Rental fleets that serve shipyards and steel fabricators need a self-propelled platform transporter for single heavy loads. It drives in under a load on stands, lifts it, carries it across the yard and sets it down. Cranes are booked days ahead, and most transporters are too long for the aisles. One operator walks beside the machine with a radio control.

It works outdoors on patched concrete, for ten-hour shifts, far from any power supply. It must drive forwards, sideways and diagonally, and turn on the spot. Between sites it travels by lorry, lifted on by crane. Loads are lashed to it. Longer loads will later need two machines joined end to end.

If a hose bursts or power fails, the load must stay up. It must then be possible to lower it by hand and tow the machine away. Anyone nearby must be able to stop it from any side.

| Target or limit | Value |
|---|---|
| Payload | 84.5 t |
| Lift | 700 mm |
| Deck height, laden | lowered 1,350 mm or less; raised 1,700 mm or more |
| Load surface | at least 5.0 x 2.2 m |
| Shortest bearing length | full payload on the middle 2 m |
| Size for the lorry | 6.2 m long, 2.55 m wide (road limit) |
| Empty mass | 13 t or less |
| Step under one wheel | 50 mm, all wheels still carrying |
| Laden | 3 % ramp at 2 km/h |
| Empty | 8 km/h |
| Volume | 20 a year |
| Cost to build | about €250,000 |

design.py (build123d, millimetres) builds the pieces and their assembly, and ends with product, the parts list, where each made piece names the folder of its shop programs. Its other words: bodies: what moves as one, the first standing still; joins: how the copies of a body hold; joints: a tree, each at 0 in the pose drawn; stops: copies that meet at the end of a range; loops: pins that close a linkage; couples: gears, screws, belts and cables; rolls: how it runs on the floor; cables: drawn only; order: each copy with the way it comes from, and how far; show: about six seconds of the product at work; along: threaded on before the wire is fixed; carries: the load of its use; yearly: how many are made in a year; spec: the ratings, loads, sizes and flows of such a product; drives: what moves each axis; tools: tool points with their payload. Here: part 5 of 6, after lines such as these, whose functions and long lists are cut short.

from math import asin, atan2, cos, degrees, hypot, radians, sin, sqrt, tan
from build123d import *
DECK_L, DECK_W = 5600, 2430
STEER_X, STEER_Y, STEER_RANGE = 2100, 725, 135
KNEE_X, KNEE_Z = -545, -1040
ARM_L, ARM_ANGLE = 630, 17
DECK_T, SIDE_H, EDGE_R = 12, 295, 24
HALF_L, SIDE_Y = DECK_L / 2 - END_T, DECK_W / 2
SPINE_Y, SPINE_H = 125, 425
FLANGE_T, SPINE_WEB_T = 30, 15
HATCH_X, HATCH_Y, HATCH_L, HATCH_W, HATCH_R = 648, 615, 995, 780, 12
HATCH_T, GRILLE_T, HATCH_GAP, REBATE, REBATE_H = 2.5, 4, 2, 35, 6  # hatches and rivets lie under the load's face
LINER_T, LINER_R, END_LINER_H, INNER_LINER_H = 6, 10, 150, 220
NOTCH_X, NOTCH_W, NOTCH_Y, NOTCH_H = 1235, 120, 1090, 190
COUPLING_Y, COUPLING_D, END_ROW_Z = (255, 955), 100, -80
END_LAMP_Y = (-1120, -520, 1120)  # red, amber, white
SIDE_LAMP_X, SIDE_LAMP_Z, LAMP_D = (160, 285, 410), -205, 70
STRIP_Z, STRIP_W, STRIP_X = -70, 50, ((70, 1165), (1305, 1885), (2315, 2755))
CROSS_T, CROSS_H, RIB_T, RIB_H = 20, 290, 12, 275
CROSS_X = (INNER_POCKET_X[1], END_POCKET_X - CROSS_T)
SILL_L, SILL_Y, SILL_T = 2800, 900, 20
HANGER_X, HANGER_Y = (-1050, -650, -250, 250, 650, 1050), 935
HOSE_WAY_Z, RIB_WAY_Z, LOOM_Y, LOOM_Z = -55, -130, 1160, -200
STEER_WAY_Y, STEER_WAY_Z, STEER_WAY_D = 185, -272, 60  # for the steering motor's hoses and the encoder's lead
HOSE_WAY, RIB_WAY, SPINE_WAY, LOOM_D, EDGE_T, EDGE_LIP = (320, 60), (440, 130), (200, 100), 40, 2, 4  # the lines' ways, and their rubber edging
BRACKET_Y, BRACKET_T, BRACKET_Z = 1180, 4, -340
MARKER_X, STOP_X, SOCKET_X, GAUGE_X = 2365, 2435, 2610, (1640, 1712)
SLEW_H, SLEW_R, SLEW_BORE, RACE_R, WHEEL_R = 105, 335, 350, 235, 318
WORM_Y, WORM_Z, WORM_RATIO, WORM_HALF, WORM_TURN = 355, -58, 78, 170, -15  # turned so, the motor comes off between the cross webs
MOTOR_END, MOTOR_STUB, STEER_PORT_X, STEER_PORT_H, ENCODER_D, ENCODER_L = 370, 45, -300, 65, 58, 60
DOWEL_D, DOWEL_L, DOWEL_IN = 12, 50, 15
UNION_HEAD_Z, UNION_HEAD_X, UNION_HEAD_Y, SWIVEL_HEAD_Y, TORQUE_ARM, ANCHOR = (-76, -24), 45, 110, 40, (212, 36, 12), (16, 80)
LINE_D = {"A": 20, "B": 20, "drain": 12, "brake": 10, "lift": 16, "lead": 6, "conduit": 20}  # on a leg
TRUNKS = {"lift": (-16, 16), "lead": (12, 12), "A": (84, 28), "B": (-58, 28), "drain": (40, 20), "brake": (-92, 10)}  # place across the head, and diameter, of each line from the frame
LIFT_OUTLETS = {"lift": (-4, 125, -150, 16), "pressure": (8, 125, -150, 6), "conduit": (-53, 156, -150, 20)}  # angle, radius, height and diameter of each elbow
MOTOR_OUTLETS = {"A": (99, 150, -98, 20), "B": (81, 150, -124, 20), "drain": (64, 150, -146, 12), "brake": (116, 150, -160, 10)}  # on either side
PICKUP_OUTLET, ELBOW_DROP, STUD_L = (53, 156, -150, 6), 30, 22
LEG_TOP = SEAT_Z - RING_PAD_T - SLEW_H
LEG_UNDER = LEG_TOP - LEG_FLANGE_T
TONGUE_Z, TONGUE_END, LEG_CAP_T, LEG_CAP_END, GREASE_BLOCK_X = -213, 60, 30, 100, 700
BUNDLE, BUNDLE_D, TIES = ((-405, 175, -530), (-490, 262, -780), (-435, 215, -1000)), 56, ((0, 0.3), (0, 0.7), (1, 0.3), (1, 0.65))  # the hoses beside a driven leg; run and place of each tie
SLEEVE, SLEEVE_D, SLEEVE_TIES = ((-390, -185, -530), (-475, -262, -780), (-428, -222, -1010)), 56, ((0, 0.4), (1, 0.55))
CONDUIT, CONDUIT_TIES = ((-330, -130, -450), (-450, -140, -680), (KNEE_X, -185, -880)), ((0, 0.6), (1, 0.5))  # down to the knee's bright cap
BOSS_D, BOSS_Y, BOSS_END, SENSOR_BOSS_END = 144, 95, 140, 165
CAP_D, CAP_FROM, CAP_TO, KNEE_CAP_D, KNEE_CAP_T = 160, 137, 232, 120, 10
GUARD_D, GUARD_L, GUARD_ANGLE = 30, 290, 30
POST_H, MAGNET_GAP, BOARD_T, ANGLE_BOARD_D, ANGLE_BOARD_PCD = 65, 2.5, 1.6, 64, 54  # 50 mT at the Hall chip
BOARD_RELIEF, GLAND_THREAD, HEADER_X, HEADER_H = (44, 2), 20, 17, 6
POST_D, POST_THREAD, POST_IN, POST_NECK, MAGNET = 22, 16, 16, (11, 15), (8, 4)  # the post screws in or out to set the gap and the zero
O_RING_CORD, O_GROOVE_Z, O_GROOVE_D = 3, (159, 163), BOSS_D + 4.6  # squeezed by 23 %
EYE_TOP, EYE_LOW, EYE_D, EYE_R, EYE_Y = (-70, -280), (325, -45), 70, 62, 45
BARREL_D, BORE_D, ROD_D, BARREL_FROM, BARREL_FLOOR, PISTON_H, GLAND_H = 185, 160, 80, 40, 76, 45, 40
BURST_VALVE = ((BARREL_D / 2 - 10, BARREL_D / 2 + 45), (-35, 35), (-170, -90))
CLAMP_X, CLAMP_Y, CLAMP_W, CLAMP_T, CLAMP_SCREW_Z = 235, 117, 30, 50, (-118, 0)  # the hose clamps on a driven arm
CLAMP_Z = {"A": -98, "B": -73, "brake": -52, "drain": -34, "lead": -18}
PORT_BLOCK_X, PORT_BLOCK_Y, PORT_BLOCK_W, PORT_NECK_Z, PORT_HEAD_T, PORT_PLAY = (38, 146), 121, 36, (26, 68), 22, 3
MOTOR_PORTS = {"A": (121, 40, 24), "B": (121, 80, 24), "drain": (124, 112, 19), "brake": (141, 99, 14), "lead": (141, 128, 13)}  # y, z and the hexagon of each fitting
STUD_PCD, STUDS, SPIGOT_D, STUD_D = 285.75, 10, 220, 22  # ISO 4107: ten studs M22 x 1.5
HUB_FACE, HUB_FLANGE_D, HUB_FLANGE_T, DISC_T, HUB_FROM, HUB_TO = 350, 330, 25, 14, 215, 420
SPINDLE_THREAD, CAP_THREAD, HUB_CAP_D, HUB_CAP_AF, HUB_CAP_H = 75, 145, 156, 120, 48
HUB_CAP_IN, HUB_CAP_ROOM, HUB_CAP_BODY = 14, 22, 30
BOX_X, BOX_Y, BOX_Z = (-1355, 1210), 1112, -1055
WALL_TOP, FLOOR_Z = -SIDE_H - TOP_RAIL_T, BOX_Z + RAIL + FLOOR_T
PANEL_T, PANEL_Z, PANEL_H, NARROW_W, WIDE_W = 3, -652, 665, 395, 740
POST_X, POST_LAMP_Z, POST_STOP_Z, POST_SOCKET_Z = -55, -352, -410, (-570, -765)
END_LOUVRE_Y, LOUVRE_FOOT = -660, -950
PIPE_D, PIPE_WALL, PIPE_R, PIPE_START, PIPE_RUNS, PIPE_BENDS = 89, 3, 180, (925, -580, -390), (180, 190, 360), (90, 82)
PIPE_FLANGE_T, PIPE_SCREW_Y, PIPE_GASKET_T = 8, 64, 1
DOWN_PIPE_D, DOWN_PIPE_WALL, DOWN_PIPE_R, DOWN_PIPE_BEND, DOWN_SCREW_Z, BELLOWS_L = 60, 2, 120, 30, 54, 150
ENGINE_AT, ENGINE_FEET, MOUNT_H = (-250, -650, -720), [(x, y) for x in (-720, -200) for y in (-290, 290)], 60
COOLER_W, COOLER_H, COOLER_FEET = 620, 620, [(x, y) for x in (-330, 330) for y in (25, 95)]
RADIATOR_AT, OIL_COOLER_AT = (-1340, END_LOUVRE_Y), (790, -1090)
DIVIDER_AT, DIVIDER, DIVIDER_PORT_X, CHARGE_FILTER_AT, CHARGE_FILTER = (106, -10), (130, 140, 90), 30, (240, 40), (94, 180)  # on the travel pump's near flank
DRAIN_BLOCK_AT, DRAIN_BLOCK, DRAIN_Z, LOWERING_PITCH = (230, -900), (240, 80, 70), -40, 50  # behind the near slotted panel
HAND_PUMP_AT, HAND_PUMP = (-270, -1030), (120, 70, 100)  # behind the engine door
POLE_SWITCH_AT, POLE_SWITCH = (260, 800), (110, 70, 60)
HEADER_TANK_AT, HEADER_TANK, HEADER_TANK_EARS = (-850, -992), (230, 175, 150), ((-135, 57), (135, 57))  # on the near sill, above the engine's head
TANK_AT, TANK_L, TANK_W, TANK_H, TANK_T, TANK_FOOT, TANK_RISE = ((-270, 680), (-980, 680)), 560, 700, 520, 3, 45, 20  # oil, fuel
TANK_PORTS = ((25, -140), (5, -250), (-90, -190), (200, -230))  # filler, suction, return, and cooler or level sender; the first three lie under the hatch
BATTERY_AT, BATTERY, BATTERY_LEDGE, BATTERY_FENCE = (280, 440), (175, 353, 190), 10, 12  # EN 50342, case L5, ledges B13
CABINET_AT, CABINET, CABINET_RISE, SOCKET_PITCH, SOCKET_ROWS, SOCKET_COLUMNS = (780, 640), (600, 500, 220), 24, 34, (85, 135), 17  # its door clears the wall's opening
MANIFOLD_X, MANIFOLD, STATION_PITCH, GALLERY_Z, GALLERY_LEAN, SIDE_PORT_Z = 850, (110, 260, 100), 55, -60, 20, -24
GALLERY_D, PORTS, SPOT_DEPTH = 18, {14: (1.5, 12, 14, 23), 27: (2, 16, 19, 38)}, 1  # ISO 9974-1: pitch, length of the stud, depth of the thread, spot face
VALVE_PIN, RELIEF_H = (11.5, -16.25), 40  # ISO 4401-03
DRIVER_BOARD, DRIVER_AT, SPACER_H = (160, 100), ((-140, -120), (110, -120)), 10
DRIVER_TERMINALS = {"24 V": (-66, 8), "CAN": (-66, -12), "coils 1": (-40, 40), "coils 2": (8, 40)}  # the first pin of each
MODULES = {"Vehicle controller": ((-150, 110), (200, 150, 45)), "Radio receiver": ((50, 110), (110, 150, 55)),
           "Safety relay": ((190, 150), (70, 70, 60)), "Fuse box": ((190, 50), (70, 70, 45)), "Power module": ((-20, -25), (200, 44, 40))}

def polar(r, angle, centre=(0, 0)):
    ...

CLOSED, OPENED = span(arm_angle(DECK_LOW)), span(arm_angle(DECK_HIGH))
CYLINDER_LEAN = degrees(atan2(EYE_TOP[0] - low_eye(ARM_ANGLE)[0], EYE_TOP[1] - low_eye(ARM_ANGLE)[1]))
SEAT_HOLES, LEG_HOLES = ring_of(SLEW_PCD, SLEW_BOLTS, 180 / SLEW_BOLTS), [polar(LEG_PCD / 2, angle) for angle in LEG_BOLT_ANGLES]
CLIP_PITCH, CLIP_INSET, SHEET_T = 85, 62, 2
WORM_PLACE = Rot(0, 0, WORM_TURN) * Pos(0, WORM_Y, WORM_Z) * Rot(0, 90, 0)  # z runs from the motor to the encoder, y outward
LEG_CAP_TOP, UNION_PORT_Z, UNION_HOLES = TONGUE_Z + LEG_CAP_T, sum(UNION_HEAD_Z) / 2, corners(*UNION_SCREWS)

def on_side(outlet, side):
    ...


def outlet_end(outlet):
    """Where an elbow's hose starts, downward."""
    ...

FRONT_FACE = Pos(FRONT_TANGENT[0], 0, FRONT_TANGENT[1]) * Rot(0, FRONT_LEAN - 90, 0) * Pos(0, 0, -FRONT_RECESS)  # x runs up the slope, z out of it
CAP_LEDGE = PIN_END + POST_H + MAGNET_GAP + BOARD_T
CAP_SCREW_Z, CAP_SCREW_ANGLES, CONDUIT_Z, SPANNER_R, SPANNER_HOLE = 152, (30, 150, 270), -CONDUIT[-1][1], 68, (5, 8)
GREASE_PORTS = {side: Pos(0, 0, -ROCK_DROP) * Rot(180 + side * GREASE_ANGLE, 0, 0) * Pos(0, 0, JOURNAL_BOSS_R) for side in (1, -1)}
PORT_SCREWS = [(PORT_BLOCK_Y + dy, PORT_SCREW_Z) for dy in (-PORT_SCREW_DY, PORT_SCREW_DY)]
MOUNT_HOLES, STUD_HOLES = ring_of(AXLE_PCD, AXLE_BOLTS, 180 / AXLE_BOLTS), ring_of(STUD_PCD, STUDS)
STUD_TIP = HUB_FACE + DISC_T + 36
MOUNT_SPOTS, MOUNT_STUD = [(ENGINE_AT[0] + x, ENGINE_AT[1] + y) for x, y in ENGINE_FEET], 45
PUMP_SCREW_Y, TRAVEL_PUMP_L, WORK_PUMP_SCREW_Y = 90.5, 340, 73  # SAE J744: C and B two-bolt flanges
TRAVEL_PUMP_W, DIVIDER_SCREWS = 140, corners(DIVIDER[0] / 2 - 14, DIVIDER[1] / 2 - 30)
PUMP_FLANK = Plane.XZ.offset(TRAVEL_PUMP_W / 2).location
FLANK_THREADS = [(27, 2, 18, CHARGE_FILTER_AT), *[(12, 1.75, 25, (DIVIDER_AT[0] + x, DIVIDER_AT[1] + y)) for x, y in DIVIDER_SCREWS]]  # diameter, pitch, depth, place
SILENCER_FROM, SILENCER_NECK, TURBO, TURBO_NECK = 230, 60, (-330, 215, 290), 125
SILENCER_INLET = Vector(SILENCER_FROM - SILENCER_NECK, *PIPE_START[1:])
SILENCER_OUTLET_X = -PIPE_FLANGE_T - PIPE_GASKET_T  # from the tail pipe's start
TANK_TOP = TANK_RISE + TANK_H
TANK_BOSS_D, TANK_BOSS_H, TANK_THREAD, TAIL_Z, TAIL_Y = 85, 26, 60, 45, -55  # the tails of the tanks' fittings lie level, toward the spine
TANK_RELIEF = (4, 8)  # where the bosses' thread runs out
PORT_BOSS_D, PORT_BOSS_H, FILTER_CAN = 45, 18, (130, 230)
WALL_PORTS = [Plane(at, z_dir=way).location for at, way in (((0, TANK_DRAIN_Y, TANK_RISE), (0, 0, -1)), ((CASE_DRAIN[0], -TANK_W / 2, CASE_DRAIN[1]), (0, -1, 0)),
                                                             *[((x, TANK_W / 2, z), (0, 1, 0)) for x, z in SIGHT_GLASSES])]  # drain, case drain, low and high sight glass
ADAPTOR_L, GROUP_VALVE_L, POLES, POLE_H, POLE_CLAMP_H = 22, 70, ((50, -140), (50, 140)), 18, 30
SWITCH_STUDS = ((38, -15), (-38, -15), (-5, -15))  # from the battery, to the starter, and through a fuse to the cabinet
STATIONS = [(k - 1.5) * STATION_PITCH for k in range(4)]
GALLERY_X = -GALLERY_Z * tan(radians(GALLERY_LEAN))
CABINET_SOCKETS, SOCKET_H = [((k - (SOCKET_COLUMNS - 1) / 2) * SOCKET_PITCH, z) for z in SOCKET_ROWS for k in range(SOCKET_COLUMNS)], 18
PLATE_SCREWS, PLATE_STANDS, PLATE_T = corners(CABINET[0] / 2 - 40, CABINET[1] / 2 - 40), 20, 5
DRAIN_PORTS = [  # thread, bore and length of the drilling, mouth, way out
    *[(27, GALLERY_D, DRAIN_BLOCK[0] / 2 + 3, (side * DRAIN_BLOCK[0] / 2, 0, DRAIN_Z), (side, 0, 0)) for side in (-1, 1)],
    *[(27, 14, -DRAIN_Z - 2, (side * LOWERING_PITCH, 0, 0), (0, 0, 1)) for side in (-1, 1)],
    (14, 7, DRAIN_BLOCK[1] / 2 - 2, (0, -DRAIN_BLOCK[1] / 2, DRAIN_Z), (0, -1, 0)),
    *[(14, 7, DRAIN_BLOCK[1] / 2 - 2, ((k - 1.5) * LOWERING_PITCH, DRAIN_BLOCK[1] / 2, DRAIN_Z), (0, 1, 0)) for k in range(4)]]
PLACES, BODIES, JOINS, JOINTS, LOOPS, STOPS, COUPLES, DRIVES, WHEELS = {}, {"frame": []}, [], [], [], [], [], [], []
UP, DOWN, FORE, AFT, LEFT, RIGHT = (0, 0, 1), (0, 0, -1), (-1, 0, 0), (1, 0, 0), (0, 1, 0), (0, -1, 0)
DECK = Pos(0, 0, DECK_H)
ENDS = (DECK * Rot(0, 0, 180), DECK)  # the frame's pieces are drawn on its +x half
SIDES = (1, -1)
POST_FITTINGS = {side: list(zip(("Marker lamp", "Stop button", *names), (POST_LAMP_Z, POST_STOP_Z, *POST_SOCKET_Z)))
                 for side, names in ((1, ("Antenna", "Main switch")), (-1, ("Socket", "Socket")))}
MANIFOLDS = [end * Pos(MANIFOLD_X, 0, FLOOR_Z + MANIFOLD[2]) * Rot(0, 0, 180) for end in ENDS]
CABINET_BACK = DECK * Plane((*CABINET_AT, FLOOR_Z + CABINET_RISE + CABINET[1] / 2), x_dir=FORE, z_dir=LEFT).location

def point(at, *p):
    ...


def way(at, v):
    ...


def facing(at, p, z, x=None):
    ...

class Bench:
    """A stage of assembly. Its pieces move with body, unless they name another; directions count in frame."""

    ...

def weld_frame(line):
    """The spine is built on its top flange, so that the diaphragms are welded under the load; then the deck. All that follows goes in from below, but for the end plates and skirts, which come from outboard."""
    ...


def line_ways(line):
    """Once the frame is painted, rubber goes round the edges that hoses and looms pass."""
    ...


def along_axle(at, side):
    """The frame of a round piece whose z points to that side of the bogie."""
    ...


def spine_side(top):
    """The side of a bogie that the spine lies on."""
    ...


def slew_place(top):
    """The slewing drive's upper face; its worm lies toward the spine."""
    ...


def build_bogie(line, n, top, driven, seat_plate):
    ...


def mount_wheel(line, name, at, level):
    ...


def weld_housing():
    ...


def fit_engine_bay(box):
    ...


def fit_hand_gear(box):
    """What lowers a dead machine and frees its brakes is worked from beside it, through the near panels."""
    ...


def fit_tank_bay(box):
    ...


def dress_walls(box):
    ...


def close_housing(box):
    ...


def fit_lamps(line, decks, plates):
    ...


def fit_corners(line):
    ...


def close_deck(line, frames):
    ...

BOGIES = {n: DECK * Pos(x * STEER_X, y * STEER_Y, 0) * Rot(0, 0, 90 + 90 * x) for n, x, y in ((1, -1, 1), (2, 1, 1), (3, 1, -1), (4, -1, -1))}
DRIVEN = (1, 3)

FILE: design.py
def lay_out():
    line = Bench()
    decks, plates, frames, seats = weld_frame(line)
    line_ways(line)
    fit_lamps(line, decks, plates)
    wheels = [wheel for n, top in BOGIES.items() for wheel in build_bogie(line, n, top, n in DRIVEN, seats[int(top.position.X > 0), spine_side(top)])]
    fit_corners(line)
    box = weld_housing()
    dress_walls(box)
    fit_engine_bay(box)
    fit_hand_gear(box)
    fit_tank_bay(box)
    close_housing(box)
    line.take("power housing", box, DOWN, 400)
    line.several("Hex bolt M16x40", [DECK * Pos(x, side * HANGER_Y, SILL_T - SIDE_H) for x in HANGER_X for side in SIDES], 320)
    sill = DECK * Pos(*HEADER_TANK_AT, SILL_T - SIDE_H)
    line.fit("Expansion tank", sill, path=[[0, 0, 40], [0, HEADER_TANK[1], 0], [0, 0, SIDE_H]])
    line.screws("Hex bolt M8x16", sill, HEADER_TANK_EARS, 6)
    for wheel in wheels:
        mount_wheel(line, *wheel)
    close_deck(line, frames)
    return line.steps


ORDER = lay_out()


def copies(name, piece):
    return [at * piece for at in PLACES[name]]


# ---------------------------------------------------------------- Hoses and cables, but for those on the legs

CABLES, BEND = [], 3.4  # the bends' radius, in diameters
HOSE, LOOM, RED_LEAD, BRAKE_HOSE = "black rubber", "#24262a plastic", "red plastic", "#e0c820 plastic"
FREE_SOCKETS = sorted(CABINET_SOCKETS)
SPINE_WAYS = [(HATCH_X + dx, dz - SPINE_H / 2) for dz in (-12, 22) for dx in (-60, -32, -4, 24, 48)]
RIB_X, WEB_X = STEER_X - NOTCH_X, STEER_X - CROSS_X[0]  # from a steering axis
RISER_Y = 298  # between the spine and the oil tank
PUMP_Y, PORT_Z, PORT_OUT = ENGINE_AT[1], FLOOR_Z + MANIFOLD[2] + SIDE_PORT_Z, ADAPTOR_L - SPOT_DEPTH
LEG_LANES = {"A": (150, -306, (-11, 0)), "B": (150, -328, (11, 0)), "drain": (128, -314, (5, -16)), "brake": (131, -297, (-8, -16)), "lead": (127, -330, (19, -12))}  # y and z under the flange, and place in the bundle
BACK_L = {"Stop button": 47, "Marker lamp": 20, "Main switch": 47, "Antenna": 20, "Socket": 20, "Gauge": 20, "Lamp": 48}


def on(at, *points, body="frame"):
    return [(body, (at * Pos(*p)).position) for p in points]


def lay(d, finish, corners):
    """A line from corner to corner, with round bends."""
    runs = [b - a for (_, a), (_, b) in zip(corners, corners[1:])]
    cuts = [0, *[BEND * d * tan(radians(a.get_angle(b)) / 2) for a, b in zip(runs, runs[1:])], 0]
    room = [min(1, run.length / max(a + b, 1)) for run, a, b in zip(runs, cuts, cuts[1:])]
    through = []
    for k, (body, corner) in enumerate(corners):
        cut = cuts[k] * min(room[max(k - 1, 0):k + 1])
        for run, side in ((runs[max(k - 1, 0)], -1), (runs[min(k, len(runs) - 1)], 1)):
            spot = corner + run.normalized() * (side * cut)
            if not through or (spot - Vector(through[-1][1])).length > d:
                through.append([body, [round(c, 2) for c in spot], [round(c, 4) for c in run.normalized()]])
    through[-1][1] = [round(c, 2) for c in corners[-1][1]]
    CABLES.append({"d": d, "finish": finish, "through": through})


def ties(top, corners, d, places, body):
    """Nylon ties: each goes once round a bundle, and out in a tail."""
    for run, along in places:
        a, b, r = Vector(corners[run]), Vector(corners[run + 1]), d / 2
        at = facing(top, a + (b - a) * along, b - a, (b - a).cross(Vector(1, 1, 0)))
        through = [[body, point(at, *polar(r, angle), angle / 60), way(at, (*polar(1, angle + 90), 0))] for angle in range(0, 361, 90)]
        CABLES.append({"d": 6, "finish": "black plastic", "through": [*through, [body, point(at, r, r, 6), way(at, LEFT)]]})


def from_cabinet(z, side=1, rear=False):
    """Up from the next free socket to the height z, and through the spine if the line goes to the near side."""
    x, row = FREE_SOCKETS.pop(0 if rear else -1)
    x, y = CABINET_AT[0] - x, CABINET_AT[1] + row
    start = (x, y, FLOOR_Z + CABINET_RISE + CABINET[1] + SOCKET_H)
    if side > 0:
        return on(DECK, start, (x, y, z))
    way_x, way_z = SPINE_WAYS.pop()
    return on(DECK, start, (x, y, way_z), (way_x, 260, way_z), (way_x, -230, way_z), (way_x, -400, z))


def trunk(top, lane, z):
    """Through the rib and the cross web, to the rotary union's fixed head."""
    return on(top, (RIB_X + 70, lane, z), (RIB_X - 65, lane, z), (WEB_X + 75, lane, UNION_PORT_Z), (UNION_HEAD_X + STUD_L, lane, UNION_PORT_Z))


def steer_trunk(top, lane, z, dy=14, dz=0):
    """Through the rib, under the pocket, and through the cross web beside the spine, to the slewing drive."""
    side = spine_side(top)
    y, way_z = side * (STEER_Y - STEER_WAY_Y + dy), STEER_WAY_Z + dz
    return on(top, (RIB_X + 70, lane, z), (RIB_X - 65, lane, z), ((RIB_X + WEB_X) / 2, side * (290 + dy), way_z), (WEB_X + 90, y, way_z), (WEB_X - 70, y, way_z))


def signal_trunk(top, lane, z, route=trunk):
    x, y, _ = top.position
    passage = on(DECK, (120, point(top, 0, lane, 0)[1], z)) if x < 0 else []
    return from_cabinet(z, y, x > 0) + passage + route(top, lane, z)


def drain_port(k, out=0):
    """The cone of a fitting on the drain block, or a point so far in front of it."""
    *_, mouth, normal = DRAIN_PORTS[k]
    length = GROUP_VALVE_L if normal == LEFT else ADAPTOR_L
    return Vector(*DRAIN_BLOCK_AT, FLOOR_Z + DRAIN_BLOCK[2]) + mouth + Vector(normal) * (length - SPOT_DEPTH + out)


def plumb_bogie(n, top, driven):
    """The lines from the frame end at the union's head, so none of them is twisted as the leg steers."""
    ex, ey = (1 if c > 0 else -1 for c in tuple(top.position)[:2])
    leg, lane_y = lambda *points: on(top, *points, body=f"leg {n}"), lambda lane: point(top, 0, lane, 0)[1]
    arm = top * Pos(KNEE_X, 0, KNEE_Z) * Rot(0, -ARM_ANGLE, 0)
    axle, cylinder = arm * Pos(ARM_L, 0, 0), top * Pos(EYE_TOP[0], 0, EYE_TOP[1]) * Rot(0, CYLINDER_LEAN, 0)
    worm, inboard = slew_place(top) * WORM_PLACE, spine_side(top)
    port_x = MANIFOLD_X + MANIFOLD[0] / 2 + PORT_OUT

    def from_manifold(port, station, out, lane, z):
        x = ex * (MANIFOLD_X + port * (port_x - MANIFOLD_X))
        riser = x + ex * port * out
        return on(DECK, (x, ey * station, PORT_Z), (riser, ey * station, PORT_Z), (riser, ey * 230, z), (riser, lane_y(lane), z))

    lift_lane, steer_lanes = (TRUNKS["lift"][0], -150), ((inboard * 175, -175), (inboard * 150, -175))
    lay(TRUNKS["lift"][1], HOSE, from_manifold(1, STATIONS[3], 130, *lift_lane) + trunk(top, *lift_lane))
    for port, lane in zip(SIDES, steer_lanes):
        along = STEER_PORT_X + port * inboard * 19
        lay(17, HOSE, from_manifold(port, STATIONS[2], 65, *lane) + steer_trunk(top, *lane, -6, 11 * port) + on(worm, (0, STEER_PORT_H + 85, along), (0, STEER_PORT_H, along)))
    for x, (lane, z) in zip(GAUGE_X, (lift_lane, steer_lanes[0])):  # the gauges tee off the lift and the steering line
        tee, back = point(top, RIB_X - 20, lane, z)[:2], BRACKET_Y - BACK_L["Gauge"]
        lay(6, HOSE, on(DECK, (*tee, z - 6), (*tee, -250), (tee[0], ey * (back - 250), -250), (ex * x, ey * (back - 70), -250), (ex * x, ey * (back - 70), BRACKET_Z), (ex * x, ey * back, BRACKET_Z)))
    valve = {(-1, -1): 5, (-1, 1): 6, (1, 1): 7, (1, -1): 8}[ex, ey]  # so does the line to the lowering valve
    x, tee, lane, floor = drain_port(valve).X, ex * (port_x + 14 + 11 * (ey < 0)), -215 + 12 * (ey > 0), FLOOR_Z + 6
    lay(10, HOSE, on(DECK, (tee, ey * STATIONS[3], PORT_Z - 7), (tee, ey * STATIONS[3], floor), (tee, lane, floor), (x, lane, floor), (x, -650, floor), drain_port(valve, 60), drain_port(valve)))

    socket = [(0, ENCODER_D / 2 + out, WORM_HALF + 40) for out in (45, 14)]
    lay(6, LOOM, signal_trunk(top, inboard * 135, -74, steer_trunk) + on(worm, (40, 170, WORM_HALF - 20), *socket))
    lay(TRUNKS["lead"][1], LOOM, signal_trunk(top, TRUNKS["lead"][0], -88))
    for name, finish in (("lift", HOSE), ("pressure", LOOM)):
        (x, y, z), (back, _, (_, face)) = outlet_end(LIFT_OUTLETS[name]), BURST_VALVE
        lay(LIFT_OUTLETS[name][3], finish, leg((x, y, z), (x, y, LEG_TOP)) + on(cylinder, (back[1] - 20, y, face + 45), (back[1] - 20, y, face), body=f"barrel {n}"))

    def down_the_leg(outlet, y, z):
        """From an elbow through the slewing ring, and forward under the leg's flange, clear of the tyres."""
        start = outlet_end(outlet)
        return leg(start, (start[0], y, z), (-150, y, z), (-260 - 2 * (z + 317), y, z - 45))

    lay(LINE_D["conduit"], "#dfe4ea plastic", down_the_leg(LIFT_OUTLETS["conduit"], -128, -332 if driven else LEG_UNDER - 16) + leg(*CONDUIT, (KNEE_X, -CONDUIT_Z, KNEE_Z + CAP_D / 2 + 10)))
    ties(top, CONDUIT, LINE_D["conduit"] + 4, CONDUIT_TIES, f"leg {n}")
    lay(4, LOOM, on(along_axle(top * Pos(KNEE_X, 0, KNEE_Z), -1), (0, CAP_D / 2 + 10, CONDUIT_Z), (0, 45, CONDUIT_Z), (HEADER_X, 25, CONDUIT_Z), (HEADER_X, 0, CONDUIT_Z),
                    (HEADER_X, 0, CAP_LEDGE - BOARD_T - HEADER_H), body=f"leg {n}"))  # the conduit's lead, on to the board's plug

    # a grease line from the block on the leg's front, through the guard tube and over the knee to the pendulum
    side = -1 if driven else 1
    guard = top * FRONT_FACE * Pos(350, 15 * side, GUARD_D / 2) * Rot(0, 0, -GUARD_ANGLE * side)
    head = on(top * FRONT_FACE, (GREASE_BLOCK_X - 12, 0, 10), (GREASE_BLOCK_X - 45, 0, 10), (560, -80 * side, GUARD_D / 2), body=f"leg {n}")
    round_the_knee = leg((-550, -215, -850), (-490, -280, -1010), (-470, -240, -1125)) if driven else leg((-605, 185, -950), (-560, 215, -1060), (-470, 215, -1125))
    lay(8, HOSE, head + on(guard, (GUARD_L / 2 + 20, 0, 0), (-GUARD_L / 2 - 70, 0, 0), body=f"leg {n}") + round_the_knee
        + on(arm, (150, side * 125, -145), (260, side * 105, -175), (400, side * 55, -232), body=f"arm {n}") + on(axle * GREASE_PORTS[side], (-125, 0, 55), (-70, 0, 13), (-22, 0, 13), body=f"axle {n}"))
    if not driven:
        return

    # from the housing: the front bogie's lines pass under the pump, and the rear one's rise on the near side, both far from the exhaust
    flank = Pos(*ENGINE_AT) * PUMP_FLANK * Pos(*DIVIDER_AT, DIVIDER[2] / 2)
    for name, dx in (("A", DIVIDER_PORT_X), ("B", -DIVIDER_PORT_X)):
        (lane, d), (x, y, z) = TRUNKS[name], point(flank, dx, -ey * (DIVIDER[1] / 2 + STUD_L), 0)
        way_up = [(x, y, -930), (x, -300, -930), (x, RISER_Y, -850), (x, RISER_Y, -122), (x, lane_y(lane), -122)] if ey > 0 else [(x, y, -560), (x, -830, -420), (x, lane_y(lane), -122)]
        lay(d, HOSE, on(DECK, (x, y, z), *way_up) + trunk(top, lane, -122))
    (lane, d), (x, y, z) = TRUNKS["brake"], (HAND_PUMP_AT[0] + 35 + 15 * ey, HAND_PUMP_AT[1] + HAND_PUMP[1] / 2, FLOOR_Z + 30)
    way_up = [(x, -300, z), (x, RISER_Y, -860), (x, RISER_Y, -122)] if ey > 0 else [(x, -870, z), (x, -870, -122)]
    lay(d, BRAKE_HOSE, on(DECK, (x, y, z), *way_up, (x, lane_y(lane), -122)) + trunk(top, lane, -122))
    (lane, d), start = TRUNKS["drain"], drain_port(2 if ey > 0 else 3)
    way_up = [(start.X, start.Y, -810), (70, -500, -890), (70, RISER_Y, -850), (70, RISER_Y, -165), (70, lane_y(lane), -165)] if ey > 0 else [(start.X, start.Y, -560), (start.X, -850, -400), (start.X, -850, -165), (start.X + 150, lane_y(lane), -165)]
    lay(d, HOSE, on(DECK, start, *way_up) + trunk(top, lane, -165 if ey < 0 else -122))

    def to_motor(name, side):
        """Round the knee, with length for the whole lift; through the clamp on the arm; and over the journal's ear to the motor's port block."""
        z, (port_y, port_z, _), face, (dx, dy) = CLAMP_Z[name], MOTOR_PORTS[name], -PORT_BLOCK_X[1] - STUD_L, LEG_LANES[name][2]
        return (on(arm, (CLAMP_X - 105 + 1.5 * dx, side * (CLAMP_Y + 65 + 1.5 * dy), z), (CLAMP_X - 45, side * CLAMP_Y, z), (CLAMP_X + 45, side * CLAMP_Y, z), body=f"arm {n}")
                + on(axle, (face - 32, side * port_y, port_z), (face, side * port_y, port_z), body=f"axle {n}"))

    # the left motor's lines are tied into a bundle; the right motor's go through the blue sleeve
    for name, (y, z, (dx, dy)) in LEG_LANES.items():
        d, finish, outlet = LINE_D[name], {"brake": BRAKE_HOSE, "lead": LOOM}.get(name, HOSE), MOTOR_OUTLETS.get(name, PICKUP_OUTLET)
        lay(d, finish, down_the_leg(outlet, y, z) + leg(*[Vector(corner) + (dx, dy, 0) for corner in BUNDLE]) + to_motor(name, 1))
        if name in MOTOR_OUTLETS:
            mouth, belly, foot = (Vector(corner) + (dx, -dy, 0) for corner in SLEEVE)
            lay(d, finish, down_the_leg(on_side(outlet, -1), -y, z) + leg(mouth - (belly - mouth) * 0.25, mouth))
            lay(d, finish, leg(foot + (belly - foot) * 0.1) + to_motor(name, -1))
    lay(SLEEVE_D, "#2f62d8 fabric", leg(*SLEEVE))
    ties(top, BUNDLE, BUNDLE_D, TIES, f"leg {n}")
    ties(top, SLEEVE, SLEEVE_D + 2, SLEEVE_TIES, f"leg {n}")
    y, z, _ = MOTOR_PORTS["lead"]  # the lead of the pickups and shift solenoids goes on over the axle, from block to block
    half = [(PORT_HEAD_T - PORT_BLOCK_X[1], y - 10, z), (-90, y - 10, z), (-40, y - 25, 125), (50, y - 25, 118)]
    lay(6, LOOM, on(axle, *half, *[(a, -b, c) for a, b, c in reversed(half)], body=f"axle {n}"))


def loop(at, a, b, out):
    """A short lead from one plug to the next."""
    lay(5, LOOM, on(at, a, Vector(a) + Vector(out), Vector(b) + Vector(out), b))


def wire_lamps():
    for e, end in enumerate(ENDS):
        for side in SIDES:
            plug_at = lambda name, x, dx=0: (x + dx, side * (BRACKET_Y - BACK_L[name]), BRACKET_Z)
            stop, inward, lamp_x = plug_at("Stop button", STOP_X), (0, -side * 28, 0), DECK_L / 2 - BACK_L["Lamp"]
            world_side = side if e else -side
            lead = from_cabinet(RIB_WAY_Z + 25, world_side, e) + ([] if e else on(DECK, (120, world_side * 890, RIB_WAY_Z + 25)))
            lay(10, LOOM, lead + on(end, (NOTCH_X - 70, side * 890, RIB_WAY_Z + 25), (NOTCH_X + 60, side * 890, RIB_WAY_Z + 25), (CROSS_X[0] - 120, side * LOOM_Y, LOOM_Z),
                                    (STOP_X - 130, side * LOOM_Y, LOOM_Z), (STOP_X - 130, side * LOOM_Y, -290), (STOP_X, stop[1] - side * 75, BRACKET_Z + 25), stop))
            loop(end, plug_at("Stop button", STOP_X, -6), plug_at("Marker lamp", MARKER_X), inward)
            loop(end, plug_at("Stop button", STOP_X, 6), plug_at("Socket", SOCKET_X, -4), inward)
            socket, y = plug_at("Socket", SOCKET_X, 4), side * END_LAMP_Y[2]
            lay(5, LOOM, on(end, socket, (socket[0], y, BRACKET_Z), (socket[0], y, END_ROW_Z), (lamp_x, y, END_ROW_Z)))
        red, amber, under = -END_LAMP_Y[0] - 15, -END_LAMP_Y[1], -END_LINER_H - 30
        lay(5, LOOM, on(end, (lamp_x, red, END_ROW_Z), *[(lamp_x - 40, y, z) for y, z in ((red, END_ROW_Z), (red, under), (amber, under), (amber, END_ROW_Z))], (lamp_x, amber, END_ROW_Z)))
        back = lambda x: (x, BACK_L["Lamp"] - SIDE_Y, SIDE_LAMP_Z)
        lay(5, LOOM, from_cabinet(RIB_WAY_Z - 45, 1 - 2 * e) + ([] if e else on(DECK, (100, 800, RIB_WAY_Z))) + on(end, (SIDE_LAMP_X[0], -800, RIB_WAY_Z), (SIDE_LAMP_X[0], -1000, SIDE_LAMP_Z), back(SIDE_LAMP_X[0])))
        for a, b in zip(SIDE_LAMP_X, SIDE_LAMP_X[1:]):
            loop(end, back(a + 15), back(b - 15), (0, 40, 0))
    for side in SIDES:
        backs = [(POST_X, side * (BOX_Y - BACK_L[name]), z) for name, z in POST_FITTINGS[side] if name not in ("Antenna", "Main switch")]
        under_spine = [] if side > 0 else on(DECK, (130, 200, -520), (110, -200, -520))
        lay(10, LOOM, from_cabinet(-380) + under_spine + on(DECK, (POST_X, side * 940, POST_STOP_Z + 15), (POST_X, side * 1010, POST_STOP_Z), backs[1]))
        for a, b in zip(backs, backs[1:]):
            lay(4, LOOM, on(DECK, Vector(a) - (0, 0, 5), (POST_X, side * 1049, a[2] - 5), (POST_X, side * 1049, b[2] + 5), Vector(b) + (0, 0, 5)))


def wire_power():
    def loom(d, *points, finish=LOOM):
        lay(d, finish, from_cabinet(-370) + on(DECK, *points))

    for k, at in enumerate(MANIFOLDS):
        for x in (-80, 80):
            plugs = sorted(point(DECK.inverse() * at, x, y, 78 + RELIEF_H * (abs(y) > STATION_PITCH)) for y in STATIONS)
            loom(9, *[(400, 255 + x / 5, -470)] * (1 - k), (plugs[-1][0], 255 + x / 5, -560), (*plugs[-1][:2], -640), plugs[-1])
            for a, b in zip(plugs, plugs[1:]):
                over = max(a[2], b[2]) + 25
                lay(5, LOOM, on(DECK, Vector(a) + (0, 8, 0), (a[0], a[1] + 8, over), (b[0], b[1] - 8, over), Vector(b) - (0, 8, 0)))
    loom(14, (150, 180, -560), (-600, -300, -560), (-760, -400, -620), (-760, PUMP_Y + 165, -620))  # engine
    loom(9, (180, 160, -540), (-70, PUMP_Y, -480), (-70, PUMP_Y, ENGINE_AT[2] + 165))  # travel pump
    loom(8, (200, 140, -580), (-1127, -260, -580), (-1122, END_LOUVRE_Y + 45, -630), (RADIATOR_AT[0] + 195, END_LOUVRE_Y + 30, FLOOR_Z + COOLER_H / 2))
    loom(8, (1100, 200, -640), (1000, -760, -640), (OIL_COOLER_AT[0], -835, FLOOR_Z + COOLER_H / 2), (OIL_COOLER_AT[0], OIL_COOLER_AT[1] + 195, FLOOR_Z + COOLER_H / 2))

    lay(6, LOOM, on(DECK, (-30, PUMP_Y, ENGINE_AT[2] + 165), (-30, PUMP_Y, -520), (-30, PUMP_Y - 180, -520), (205, PUMP_Y - 180, ENGINE_AT[2]), (205, PUMP_Y - 130, ENGINE_AT[2])))  # on to the work pump

    lay(5, LOOM, on(Pos(*ENGINE_AT) * DECK * PUMP_FLANK * Pos(*DIVIDER_AT), (0, DIVIDER[1] / 2 + 105, -TRAVEL_PUMP_W / 2), (0, DIVIDER[1] / 2 + 140, -TRAVEL_PUMP_W / 2),
                    (0, DIVIDER[1] / 2 + 140, -10), (0, DIVIDER[1] / 2 + 20, DIVIDER[2] + 50), (0, 45, DIVIDER[2] + 50)))  # and to the flow divider's bypass

    pole = lambda side, y, z=0: (BATTERY_AT[0] + side * (BATTERY[0] / 2 + POLES[1][0]), BATTERY_AT[1] + y * POLES[1][1], FLOOR_Z + BATTERY[2] + (POLE_CLAMP_H if (side, y < 0) == (1, True) else POLE_H) + z)
    stud = lambda k, z=0: (POLE_SWITCH_AT[0] + SWITCH_STUDS[k][0], POLE_SWITCH_AT[1] + SWITCH_STUDS[k][1], FLOOR_Z + POLE_SWITCH[2] + POLE_H + z)
    lay(14, HOSE, on(DECK, pole(1, 1), pole(1, 1, 60), pole(-1, 1, 60), pole(-1, 1)))  # the two batteries in series
    lay(14, RED_LEAD, on(DECK, pole(1, -0.58), pole(1, -0.58, 80), stud(0, 222), stud(0)))  # from the plus pole to the pole switch
    lay(14, RED_LEAD, on(DECK, stud(1), stud(1, 240), (stud(1)[0], 250, -647), (stud(1)[0], 60, -715), (-470, -190, -715), (-470, -300, -740), (-470, PUMP_Y + 260, -740)))  # on to the starter
    loom(10, stud(2, 517), stud(2), finish=RED_LEAD)  # and through its fuse to the cabinet
    lay(14, HOSE, on(DECK, pole(-1, -1), pole(-1, -1, 80), (142, 120, -680), (-720, -230, -740), (-720, -300, -760), (-720, PUMP_Y + 165, -760)))  # to the engine's earth stud
    loom(10, pole(-1, -0.9, 200), pole(-1, -0.9, -10), finish=HOSE)
    lay(12, RED_LEAD, on(DECK, pole(1, -1), pole(1, -1, 60), (418, 100, -685), (-100, -120, -690), (-980, -230, -640), (-980, PUMP_Y + 340, -590), (-980, PUMP_Y + 285, -590)))  # the alternator stays on the battery
    (antenna, antenna_z), (switch, switch_z) = POST_FITTINGS[1][2:]
    loom(6, (120, 900, -370), (100, 1050, antenna_z), (POST_X, 1050, antenna_z), (POST_X, BOX_Y - BACK_L[antenna], antenna_z))
    # The main switch is fed from the plus pole, so it can shut the pole switch again; its second contact lies in the engine's run input
    back = lambda dz, *points: on(DECK, (POST_X, BOX_Y - BACK_L[switch], switch_z + dz), (POST_X, 1044, switch_z + dz), (110, 1044, switch_z + dz), *points)
    coil = lambda dx, out=0: (POLE_SWITCH_AT[0] - POLE_SWITCH[0] / 2 - out, POLE_SWITCH_AT[1] + dx, FLOOR_Z + 30)
    lay(5, RED_LEAD, back(0, (445, 640, -715), (445, 335, -715), pole(1, -0.78, 30), pole(1, -0.78)))
    lay(5, LOOM, back(-6, coil(12, 70), coil(12)))
    lay(5, HOSE, on(DECK, coil(-12), coil(-12, 40), (165, 680, -745), (165, 300, -745), pole(-1, -1, 4)))
    lay(5, LOOM, from_cabinet(-370) + back(6, (130, 900, -400))[::-1])
    sender = (*[a + b for a, b in zip(TANK_AT[1], TANK_PORTS[3])], FLOOR_Z + TANK_TOP + TANK_T + TANK_BOSS_H + 30)
    loom(6, (100, 345, -300), (sender[0], 345, -300), (*sender[:2], -300), sender)

    deep, floor = CABINET[2] - 60, PLATE_STANDS + PLATE_T
    module = lambda name, dx=0: Vector(*MODULES[name][0], floor + MODULES[name][1][2] + 12) + (dx, 0, 0)
    terminal = lambda k, name, along: Vector(*DRIVER_AT[k], floor + SPACER_H + 14) + DRIVER_TERMINALS[name] + ((along, 0) if "coils" in name else (0, -along))
    coils = [terminal(k, f"coils {bank}", 18) for k in (0, 1) for bank in (1, 2)]
    ends = [module("Vehicle controller"), *coils[:2], module("Power module"), module("Radio receiver"), *coils[2:], module("Safety relay"), module("Fuse box")]
    for (x, row), end in zip(CABINET_SOCKETS[SOCKET_COLUMNS::2], ends):
        lay(10, LOOM, on(CABINET_BACK, (x, CABINET[1] / 2 - SOCKET_H, row), (x, 190, row), (end.X, end.Y, deep), end))
    chain = ("Fuse box", "Safety relay"), ("Fuse box", "Vehicle controller"), ("Vehicle controller", "Radio receiver"), ("Radio receiver", "Safety relay"), ("Vehicle controller", "Power module")
    lay(10, RED_LEAD, on(CABINET_BACK, *[(p.X, p.Y, z) for p, z in ((module("Fuse box"), module("Fuse box").Z), (module("Fuse box"), deep - 40),
                                                                    (module("Power module", 35), deep - 40), (module("Power module", 35), module("Power module").Z))]))
    for a, b in (*[(module(a, 11), module(b, -11)) for a, b in chain],
                 (module("Safety relay", 11), terminal(1, "24 V", 0)), (terminal(1, "24 V", 5), terminal(0, "24 V", 2.5)),
                 (module("Vehicle controller", -22), terminal(0, "CAN", 2)), (terminal(0, "CAN", 8), terminal(1, "CAN", 5))):
        lay(6, LOOM, on(CABINET_BACK, a, (a.X, a.Y, deep - 25), (b.X, b.Y, deep - 25), b))

def plumb_power():
    def from_tank(tank, port, y_down, z_down, *points):
        x, y = (a + b for a, b in zip(TANK_AT[tank], TANK_PORTS[port]))
        z = FLOOR_Z + TANK_TOP + TANK_T + TANK_BOSS_H + TAIL_Z
        return on(DECK, (x, y + TAIL_Y, z), (x, y_down, z), (x, y_down, z_down), *points)

    port = lambda x, y, up=0: (x, y, FLOOR_Z + MANIFOLD[2] + GALLERY_Z + up)
    pressure, tank, end = MANIFOLD_X - GALLERY_X, MANIFOLD_X + GALLERY_X, MANIFOLD[1] / 2 + PORT_OUT
    pump_z, cooler_y = ENGINE_AT[2], OIL_COOLER_AT[1] + 120
    lay(60, HOSE, from_tank(0, 1, 170, -790, (205, -300, pump_z), (205, PUMP_Y + 85, pump_z)))  # suction
    lay(32, HOSE, on(DECK, (48, -180, -745), (20, -330, -745), (20, PUMP_Y + 70, -745)))  # its branch to the charge pump
    lay(32, HOSE, on(DECK, (320, PUMP_Y, pump_z), (420, PUMP_Y, pump_z), port(640, PUMP_Y), port(pressure, PUMP_Y), port(pressure, -end)))
    lay(24, HOSE, on(DECK, port(pressure, end), port(pressure, 235), port(-pressure, 235), port(-pressure, end)))
    lay(24, HOSE, on(DECK, port(tank, end), port(tank, 237), port(760, 237, 32), port(-760, 237, 32), port(-tank, 237), port(-tank, end)))
    lay(32, HOSE, from_tank(0, 2, 200, -612, (-355, -60, -612), (385, -200, -612), (tank, -290, -700), port(tank, -290), port(tank, -end)))  # the valves' return, through the filter
    for at in MANIFOLDS:  # the cross line between a manifold's two cylinders
        face = MANIFOLD[0] / 2 - SPOT_DEPTH
        lay(16, HOSE, on(at, *[(face + x, y, SIDE_PORT_Z) for x, y in ((GROUP_VALVE_L, STATIONS[0]), (170, STATIONS[0]), (170, STATIONS[3]), (ADAPTOR_L, STATIONS[3]))]))
    flank = PUMP_Y - TRAVEL_PUMP_W / 2
    lay(25, HOSE, on(DECK, (-20, flank, -790), (-20, DRAIN_BLOCK_AT[1], -790), drain_port(0, 109), drain_port(0)))  # the cases of the travel pump and the wheel motors drain through the cooler
    lay(25, HOSE, on(DECK, drain_port(1), (515, DRAIN_BLOCK_AT[1], drain_port(1).Z), (515, cooler_y, drain_port(1).Z)))
    x, y, z = HAND_PUMP_AT[0] + HAND_PUMP[0] / 2, HAND_PUMP_AT[1], FLOOR_Z + 40
    lay(10, BRAKE_HOSE, on(DECK, (-65, flank, -780), (-65, y, -780), (-65, y, z + 35), (x, y, z + 35)))  # the pump's brake valve feeds the brakes through the hand pump
    lay(10, HOSE, on(DECK, drain_port(4), (DRAIN_BLOCK_AT[0], y, drain_port(4).Z), (x + 100, y, z), (x, y, z)))
    lay(25, HOSE, from_tank(0, 3, 200, -655, (0, -40, -655), (385, -245, -655), (385, -330, -850), (385, -850, -850), (520, -850, -400), (520, cooler_y, -400)))
    x, y, z = point(Pos(*TANK_AT[0], FLOOR_Z) * WALL_PORTS[1], 0, 0, PORT_BOSS_H + ADAPTOR_L)
    lay(20, HOSE, on(DECK, (170, PUMP_Y, pump_z + 56), (170, PUMP_Y, -615), (130, -200, -690), (x, y - 130, z), (x, y, z)))  # the work pump's case drains straight to the tank
    for k, x, x_engine in ((1, -345, -640), (2, -330, -615)):  # fuel, out and back: along the floor, to the engine's cold side
        y, z, floor = -900 - 15 * (k - 1), -620 - 15 * k, FLOOR_Z + 7
        lay(10, HOSE, from_tank(1, k, 160 + 25 * k, -640, (x - 200, 110 + 20 * k, -690), (x, -100, -900), (x, -300, floor + 12), (x, -400, floor), (x, -500, floor), (x, y, floor), (x, y, z), (x_engine, y, z), (x_engine, PUMP_Y - 165, z)))
    for y, z, z_engine in ((250, -400, -380), (-250, -910, -800)):  # coolant
        lay(28, HOSE, on(DECK, (RADIATOR_AT[0] + 120, END_LOUVRE_Y + y, z), (-1140, END_LOUVRE_Y + y, z), (-1072, PUMP_Y + y * 0.65, z_engine)))
    radiator, turbo = RADIATOR_AT[0] + 120, Vector(ENGINE_AT) + TURBO
    lay(50, HOSE, on(DECK, turbo - (150, 0, 0), turbo - (240, 0, 0), (-1040, END_LOUVRE_Y + 270, -480), (radiator, END_LOUVRE_Y + 270, -480)))  # charge air, out and back
    lay(50, HOSE, on(DECK, (radiator, END_LOUVRE_Y - 190, -385), (-1150, END_LOUVRE_Y - 190, -385), (-1070, PUMP_Y - 160, -355), (-1010, PUMP_Y - 155, -360)))
    x, y, z = HEADER_TANK_AT[0] - 70, HEADER_TANK_AT[1] + HEADER_TANK[1] / 2, SILL_T - SIDE_H
    lay(20, HOSE, on(DECK, (x, y, z + 22), (x, y + 60, z + 22), (-1095, -872, -275), (-1095, -872, -750), (-1072, PUMP_Y - 162, -770)))  # the expansion tank fills the pump's inlet
    for dx, end in ((0, (radiator - 40, END_LOUVRE_Y - 120, FLOOR_Z + COOLER_H)), (25, (-1052, PUMP_Y, ENGINE_AT[2] + 410))):  # and vents radiator and head
        lay(8, HOSE, on(DECK, (x + dx, y, z + 125), (x + dx, end[1], z + 125), (*end[:2], z + 125), end))


for n, top in BOGIES.items():
    plumb_bogie(n, top, n in DRIVEN)
wire_lamps()
wire_power()
plumb_power()
# ---------------------------------------------------------------- What each piece is made of, or bought as

S355, S235, STAINLESS, ALUMINIUM = "structural steel S355", "mild steel S235", "stainless steel 304", "aluminium 6061-T6"
ANTHRACITE, BLACK = "#47525e paint", "#17191c paint"  # RAL 7016, RAL 9005
SLEW = "slewing drive: worm gearbox 78:1 on a four-point ball ring, with orbital motor 315 cm3, 43 kN m, and two-channel multi-turn CAN encoder 24 V, IP69K"
CYLINDER = f"hydraulic cylinder {BORE_D}/{ROD_D} x {OPENED - CLOSED:.0f}, single-acting, 450 bar, maintenance-free spherical eyes 70, with burst valve and pressure sensor"
UNION = "hydraulic rotary union, five passages (2 x DN 16 and DN 8 at 450 bar, DN 12, DN 6), with slip ring 12 x 4 A, torque arm and elbows, IP67"
SWIVEL = "hydraulic rotary union, one passage DN 8 at 450 bar, with slip ring 12 x 4 A, torque arm and elbows, IP67"
WHEEL_DRIVE = "wheel drive: planetary gearbox 32:1 with two-speed piston motor 45 cm3 with shift solenoid 24 V, multi-disc brake and speed pickup, 12 t"
WHEEL = "solid tyre 355/65-15 on rim 9.75-15, 12 t"
ENGINE = "diesel engine 3.6 l, 75 kW, with starter 24 V and alternator 28 V 100 A"
ENCLOSURE = "steel enclosure 600 x 500 x 220, IP66, on rails, with 34 keyed bulkhead sockets"


def made(material, finish, *names, **words):
    return {name: {"folder": name.lower().replace(" ", "_"), "material": material, "finish": finish, **words} for name in names}


def bought(what, material, finish, grams, *threads, **words):
    return {"bought": what, "material": material, "finish": finish, "grams": grams, **({"threads": list(threads)} if threads else {}), **words}


def thread(male, d, pitch, start, end):
    return {"male": male, "d": d, "pitch": pitch, "from": list(start), "to": list(end)}


def stud(d, pitch, z0, z1, at=(0, 0)):
    return thread(True, d, pitch, (*at, z0), (*at, z1))


def nut(d, pitch, z0, z1, at=(0, 0)):
    return thread(False, d, pitch, (*at, z0), (*at, z1))


STANDARDS = {"Hex bolt": "ISO4017", "Cap screw": "ISO4762", "Button screw": "ISO7380", "Sunk screw": "ISO10642", "Set screw": "ISO4026", "Nut": "ISO4032", "Lock nut": "ISO7040"}
PIECES = {
    **made(S355, ANTHRACITE, "Deck plate", "Lamp deck plate", "Spine flange", "Spine end flange", "Spine web", "Spine end web", "Diaphragm", "Rib", "Lashing lug", "Lifting lug",
           "Ring seat", "Ring pad", "Seat rib", "Sill", "Corner eye", "End plate", "End skirt", "Hatch frame", "Cover ring", "Corner plate", "Gauge plate",
           "Leg flange", "Leg front", "Leg web", "Leg sole", "Leg cap", "Knee boss", "Sensor boss", "Eye saddle",
           "Arm tube", "Arm side", "Arm floor", "Arm bulkhead", "Arm roof", "Thrust plate", "Keeper plate"),
    **made("structural steel S460", ANTHRACITE, "Cross web", "Left cheek", "Right cheek"),  # up to 285 MPa
    **made("alloy steel 42CrMo4", ANTHRACITE, "Journal"),
    **made(S235, BLACK, "Wide pocket", "Narrow pocket", "Inner pocket"),
    **made(S235, ANTHRACITE, "Base rail", "Cross member", "Engine floor", "Tank floor", "Side wall", "Front wall", "Rear wall", "Access cover", "Top rail", "Silencer stand", "Battery bar", "Battery fence"),
    **made(S235, BLACK, "Tank shell", "Tank end", "Tank lid", "Port boss", "Cleaning ring", "Cleaning cover"),
    **made("rubber NBR", "black rubber", "Cleaning gasket"),
    **made(S235, BLACK, "Tank boss", threads=[nut(TANK_THREAD, 2, TANK_BOSS_H, TANK_RELIEF[1])]),
    **made(STAINLESS, "brushed stainless steel", "Plain hatch", "Perforated hatch", "Grille hatch", "Hatch rib", "Hatch clip", "Slotted panel", "Engine door", "Louvre panel", "Plain panel", "Service door",
           "Guard tube", "Tail pipe", "Pipe flange", "Down pipe", "Down pipe flange", "Heat shield", "Knee cap"),
    **made("aluminium 5052-H32", "#e4e8ee paint", "Round cover", "Louvre", "Radiator grille", "Grille blade"),
    **made("aluminium 5052-H32", ANTHRACITE, "Low louvre"),
    **made(ALUMINIUM, "aluminium", "Sensor cap"),
    **made("steel C45", "zinc steel", "Manifold", "Drain block"),
    **made("steel C45", "steel", "Bearing spacer"),
    **made(ALUMINIUM, "aluminium", "Hub cap", threads=[stud(CAP_THREAD, 2, -HUB_CAP_IN, -4)]),
    **made("brass C360", "brass", "Magnet post", threads=[stud(POST_THREAD, 1.5, -POST_IN, POST_NECK[0])]),
    **made(S235, "zinc steel", "Mounting plate"),
    **made("alloy steel 42CrMo4", "steel", "Knee pin", "Top pin", "Rod pin", "Stub axle"),
    **made("phosphor bronze", "bronze", "Knee bush", "Journal bush"),
    **made("cast steel", ANTHRACITE, "Axle body"),
    **made("ductile iron", BLACK, "Idler hub", threads=[nut(CAP_THREAD, 2, HUB_TO, HUB_TO - 16)]),
    **made("FR4", "green plastic", "Angle board", "Driver board"),
    "Slew housing": bought(SLEW, "ductile iron", BLACK, 92000, *[nut(20, 2.5, 0, -40, at) for at in SEAT_HOLES]),
    "Slew wheel": bought(SLEW, "alloy steel 42CrMo4", "steel", 86000, *[nut(20, 2.5, -SLEW_H, 40 - SLEW_H, at) for at in LEG_HOLES]),
    "Slew worm": bought(SLEW, "case-hardening steel 16MnCr5", "steel", 10000),
    "Steer motor": bought(SLEW, "cast iron", BLACK, 16000),
    "Steering encoder": bought(SLEW, STAINLESS, "stainless steel", 600),
    "Union body": bought(UNION, "steel C45", "zinc steel", 13000),
    "Union head": bought(UNION, "steel C45", "zinc steel", 10500),
    "Swivel body": bought(SWIVEL, "steel C45", "zinc steel", 4800),
    "Swivel head": bought(SWIVEL, "steel C45", "zinc steel", 5200),
    "Anchor pin": {"bought": "ISO2338 {}x{}".format(*ANCHOR)},
    "Dowel": {"bought": f"ISO2338 {DOWEL_D}x{DOWEL_L}"},
    "Cylinder barrel": bought(CYLINDER, S355, ANTHRACITE, 48000),
    "Cylinder rod": bought(CYLINDER, "alloy steel 42CrMo4", "chrome", 32000),
    "Drive spindle": bought(WHEEL_DRIVE, "ductile iron", BLACK, 42000,
                            *[thread(False, 8, 1.25, (-PORT_BLOCK_X[0], hand * z, y), (16 - PORT_BLOCK_X[0], hand * z, y)) for y, z in PORT_SCREWS for hand in SIDES]),
    **{name: bought(f"port block for the wheel motor, {hand} hand, 420 bar, with O-rings, four 24 degree cones and a plug", "steel C45", "zinc steel", 1600)
       for name, hand in (("Port block", "left"), ("Right port block", "right"))},
    "Hose clamp": bought("split hose clamp for lines of 20, 20, 12, 10 and 6, with cover plate", "PA6", "black plastic", 260),
    "Journal seal": bought("V-ring seal for shaft 176", "rubber NBR", "black rubber", 40),
    "Drive rotor": bought(WHEEL_DRIVE, "case-hardening steel 16MnCr5", "steel", 9000),
    "Drive hub": bought(WHEEL_DRIVE, "ductile iron", "#2c3036 paint", 52000, *[stud(STUD_D, 1.5, STUD_TIP, HUB_FACE, at) for at in STUD_HOLES]),
    "Rim": bought(WHEEL, S355, BLACK, 42000),
    "Tyre": bought(WHEEL, "rubber NR", "#303034 rubber", 135000),
    "Wheel stud": bought("wheel stud M22 x 1.5, knurled shank, class 10.9", "bolt steel 23MnB4", "blackened steel", 270, stud(STUD_D, 1.5, STUD_TIP, HUB_FACE)),
    "Wheel nut": bought("wheel nut M22 x 1.5 with pressure plate, class 10", "bolt steel 23MnB4", "blackened steel", 150, nut(STUD_D, 1.5, 0, 27)),
    "Inner bearing cup": bought("taper roller bearing 30220, 100 x 180 x 37", "bearing steel 100Cr6", "ground steel", 1204),
    "Inner bearing cone": bought("taper roller bearing 30220, 100 x 180 x 37", "bearing steel 100Cr6", "ground steel", 2446),
    "Outer bearing cup": bought("taper roller bearing 30216, 80 x 140 x 28.25", "bearing steel 100Cr6", "ground steel", 528),
    "Outer bearing cone": bought("taper roller bearing 30216, 80 x 140 x 28.25", "bearing steel 100Cr6", "ground steel", 1072),
    "Hub seal": bought("shaft seal 130 x 180 x 12", "rubber NBR", "black rubber", 220),
    "Spindle nut": bought("self-locking shaft nut KMK 15, M75 x 2", "steel C45", "steel", 400, nut(SPINDLE_THREAD, 2, 0, 18)),
    "Grease block": bought("grease block with nipple DIN 71412 and hose tail, stud M8", "zinc steel", "zinc steel", 65, stud(8, 1.25, -10, 0)),
    "Grease elbow": bought("swivel elbow M10 x 1 for grease hose", "zinc steel", "zinc steel", 35, stud(10, 1, -8, 0)),
    "Cap seal": {"bought": f"ORING {BOSS_D}x{O_RING_CORD}"},
    "Post nut": {"bought": f"ISO4035 M{POST_THREAD}x1.5"},
    **{f"{name} edging": bought(f"rubber edge protector for plate {t}, cut from the roll", "rubber EPDM", "black rubber", grams, flexible=True)
       for name, t, grams in (("Web", CROSS_T, 50), ("Rib", RIB_T, 60), ("Spine", SPINE_WEB_T, 35), ("Window", PANEL_T, 25))},
    **{name: bought(f"rubber grommet for a {d} mm hole, {CROSS_T} mm plate", "rubber EPDM", "black rubber", d // 4, flexible=True) for name, d in (("Loom grommet", LOOM_D), ("Hose grommet", STEER_WAY_D))},
    "Hub nipple": bought("grease nipple M10x1, DIN 71412 A, straight, black oxide", "zinc steel", "blackened steel", 6, stud(10, 1, -5.5, 0)),
    "Grease nipple": bought("grease nipple M10x1, DIN 71412 A, straight, with dust cap", "zinc steel", "red plastic", 6, stud(10, 1, -5.5, 0)),
    "Conduit gland": bought("cable gland M20 x 1.5 for conduit 20, IP67", "PA6", "grey plastic", 14, stud(GLAND_THREAD, 1.5, -10, 0)),
    "Magnet": bought("disc magnet 8 x 4, magnetised across, neodymium N42", "neodymium magnet", "nickel", 1.5),
    "Rivet": {"bought": f"RIVET 4x{HATCH_T + SHEET_T:g}"},
    "Spacer": bought("aluminium spacer 3.2 x 6 x 10", ALUMINIUM, "aluminium", 0.6),
    "Flush handle": bought("recessed folding handle 134 x 96", STAINLESS, "stainless steel", 260),
    "Knob screw M8x16": bought("star knob 32 with stud M8 x 16", "PA6", "black plastic", 22, stud(8, 1.25, -16, 0)),
    **{f"{colour} lamp": bought(f"LED signal lamp 24 V 3 W, {colour.lower()}, IP67, M70 body", "PC", f"{lens} plastic", 150, stud(LAMP_D, 1.5, -48, 0))
       for colour, lens in (("Red", "#c8143c"), ("Amber", "#f07820"), ("White", "#e8ecf8"))},
    "Lamp nut": bought("lock nut M70 x 1.5", "PA6", "black plastic", 20, nut(LAMP_D, 1.5, -10, 0)),
    "Panel nut": bought("panel nut M22 x 1.5", "brass", "nickel", 12, nut(22, 1.5, -6, 0)),
    "Stop button": bought("emergency stop button 22 mm, 40 mm head, twist release, 2 NC, for panels to 8 mm", "PA6", "red plastic", 56, stud(22, 1.5, -20, 0)),
    "Marker lamp": bought("LED marker lamp 24 V 2 W, amber, IP67", "PC", "#ffb020 plastic", 60, stud(22, 1.5, -20, 0)),
    "Socket": bought("bulkhead socket 24 V with flap, IP67, for the cable console and for coupling", "zinc", "zinc steel", 190, stud(22, 1.5, -20, 0)),
    "Main switch": bought("lockable selector switch 22 mm, 24 V, two contacts, IP67, for panels to 8 mm", "PA6", "red plastic", 70, stud(22, 1.5, -20, 0)),
    "Antenna": bought("stub antenna 433 MHz, IP67, bulkhead mount", "PA6", "black plastic", 60, stud(22, 1.5, -20, 0)),
    "Gauge": bought("glycerine pressure gauge 63, 600 bar, bulkhead mount", STAINLESS, "stainless steel", 230, stud(22, 1.5, -20, 0)),
    "Coupling plug": bought("ribbed rubber hole plug 100", "rubber EPDM", "#3a414b plastic", 45),
    "Small plug": bought("ribbed rubber hole plug 33", "rubber EPDM", "#30363e plastic", 8),
    **{f"{name} reflector": bought(f"retro-reflective strip ECE 104, self-adhesive, 50 x {x1 - x0}", "PVC", "#e6c22e plastic", round((x1 - x0) * 0.06))
       for name, (x0, x1) in zip(("Long", "Middle", "Short"), STRIP_X)},
    "Engine": bought(ENGINE, "cast iron", "#3c4248 paint", 420000, *[thread(False, 16, 2, (0, y, 0), (-30, y, 0)) for y in (-PUMP_SCREW_Y, PUMP_SCREW_Y)],
                     *[thread(False, 10, 1.5, *[Vector(TURBO) + (TURBO_NECK - x, 0, z) for x in (0, 12)]) for z in (-DOWN_SCREW_Z, DOWN_SCREW_Z)]),
    "Dipstick": bought(ENGINE, "PA6", "yellow plastic", 60),
    "Engine mount": bought("rubber buffer 100 x 60, stud M16 x 45 and thread M16", "rubber NR", "black rubber", 950, stud(16, 2, -MOUNT_STUD, 0), nut(16, 2, MOUNT_H, MOUNT_H - 24)),
    "Travel pump": bought("closed-circuit piston pump 90 cm3, 420 bar, electric control 24 V, with charge pump, filter port, relief valves and brake valve", "cast iron", BLACK, 68000,
                          *[thread(False, d, pitch, *[(PUMP_FLANK * Pos(*spot, z)).position for z in (0, -depth)]) for d, pitch, depth, spot in FLANK_THREADS],
                          *[thread(False, 12, 1.75, (TRAVEL_PUMP_L, 0, z), (TRAVEL_PUMP_L - 30, 0, z)) for z in (-WORK_PUMP_SCREW_Y, WORK_PUMP_SCREW_Y)]),
    "Flow divider": bought("flange-on flow divider and combiner 2 x 100 l/min, 450 bar, with bypass solenoid 24 V 1 A, towing cock, and two outlets each for A and B", "steel C45", "zinc steel", 12000),
    "Charge filter": bought("spin-on charge pressure filter 10 um, 60 l/min, 35 bar, with head M27 x 2", S235, "white paint", 1400, stud(27, 2, -16, 0)),
    "Hand pump": bought("brake release hand pump 12 cm3, 35 bar, with change-over cock, relief valve and two outlets", ALUMINIUM, BLACK, 2800),
    "Work pump": bought("piston pump 63 cm3, 320 bar, electric pressure control 24 V, with relief valve", "cast iron", BLACK, 28000),
    **{name + part: bought(what, material, finish, grams)
       for name, what in (("Radiator", "radiator 70 kW with charge-air cooler and fan 24 V 850 W"), ("Oil cooler", "oil cooler 25 kW with cold bypass and fan 24 V 400 W"))
       for part, material, finish, grams in (("", "aluminium", BLACK, 42000), (" fan", "PA6-GF30", "black plastic", 1800))},
    "Expansion tank": bought("coolant expansion tank 6 l with pressure cap 1 bar", "PP", "#e8e4d8 plastic", 900),
    "Silencer": bought("exhaust silencer with catalyst and particle filter, in an insulating jacket, 75 kW", STAINLESS, "stainless steel", 38000,
                       *[thread(False, 10, 1.5, (SILENCER_OUTLET_X, y, 0), (SILENCER_OUTLET_X - 12, y, 0)) for y in (-PIPE_SCREW_Y, PIPE_SCREW_Y)],
                       *[thread(False, 10, 1.5, *[(SILENCER_INLET.X - PIPE_START[0] + x, 0, z) for x in (0, 12)]) for z in (-DOWN_SCREW_Z, DOWN_SCREW_Z)]),
    "Bellows": bought("lined exhaust bellows 60 x 150 with two-bolt flange and weld end", STAINLESS, "stainless steel", 900),
    **{name: bought(f"two-bolt exhaust gasket for pipe {d}, embossed stainless steel layers, 750 C", STAINLESS, "stainless steel", grams)
       for name, d, grams in (("Down pipe gasket", DOWN_PIPE_D, 40), ("Pipe gasket", PIPE_D, 50))},
    "Down pipe lagging": bought("glass-fibre exhaust wrap, 6 mm, for pipe 60", "fabric", "#9aa0a8 fabric", 200),
    "Lagging": bought("glass-fibre exhaust wrap, 6 mm", "fabric", "#9aa0a8 fabric", 700),
    "Filler cap": bought("filler cap with breather and dipstick, M60 x 2", "PA6", "black plastic", 90, stud(TANK_THREAD, 2, -16, 0)),
    **{name: bought(f"{what}, M60 x 2 with bonded seal", S235, "zinc steel", grams, stud(TANK_THREAD, 2, -16, 0))
       for name, what, grams in (("Suction pipe", "suction pipe 50", 2600), ("Return filter", "spin-on return filter 10 um, 160 l/min, with bypass and dip pipe", 3600),
                                 ("Cooler pipe", "return dip pipe 22", 1500), ("Fuel pipe", "fuel dip pipe 8", 900), ("Level sender", "fuel level sender 500, 24 V", 700))},
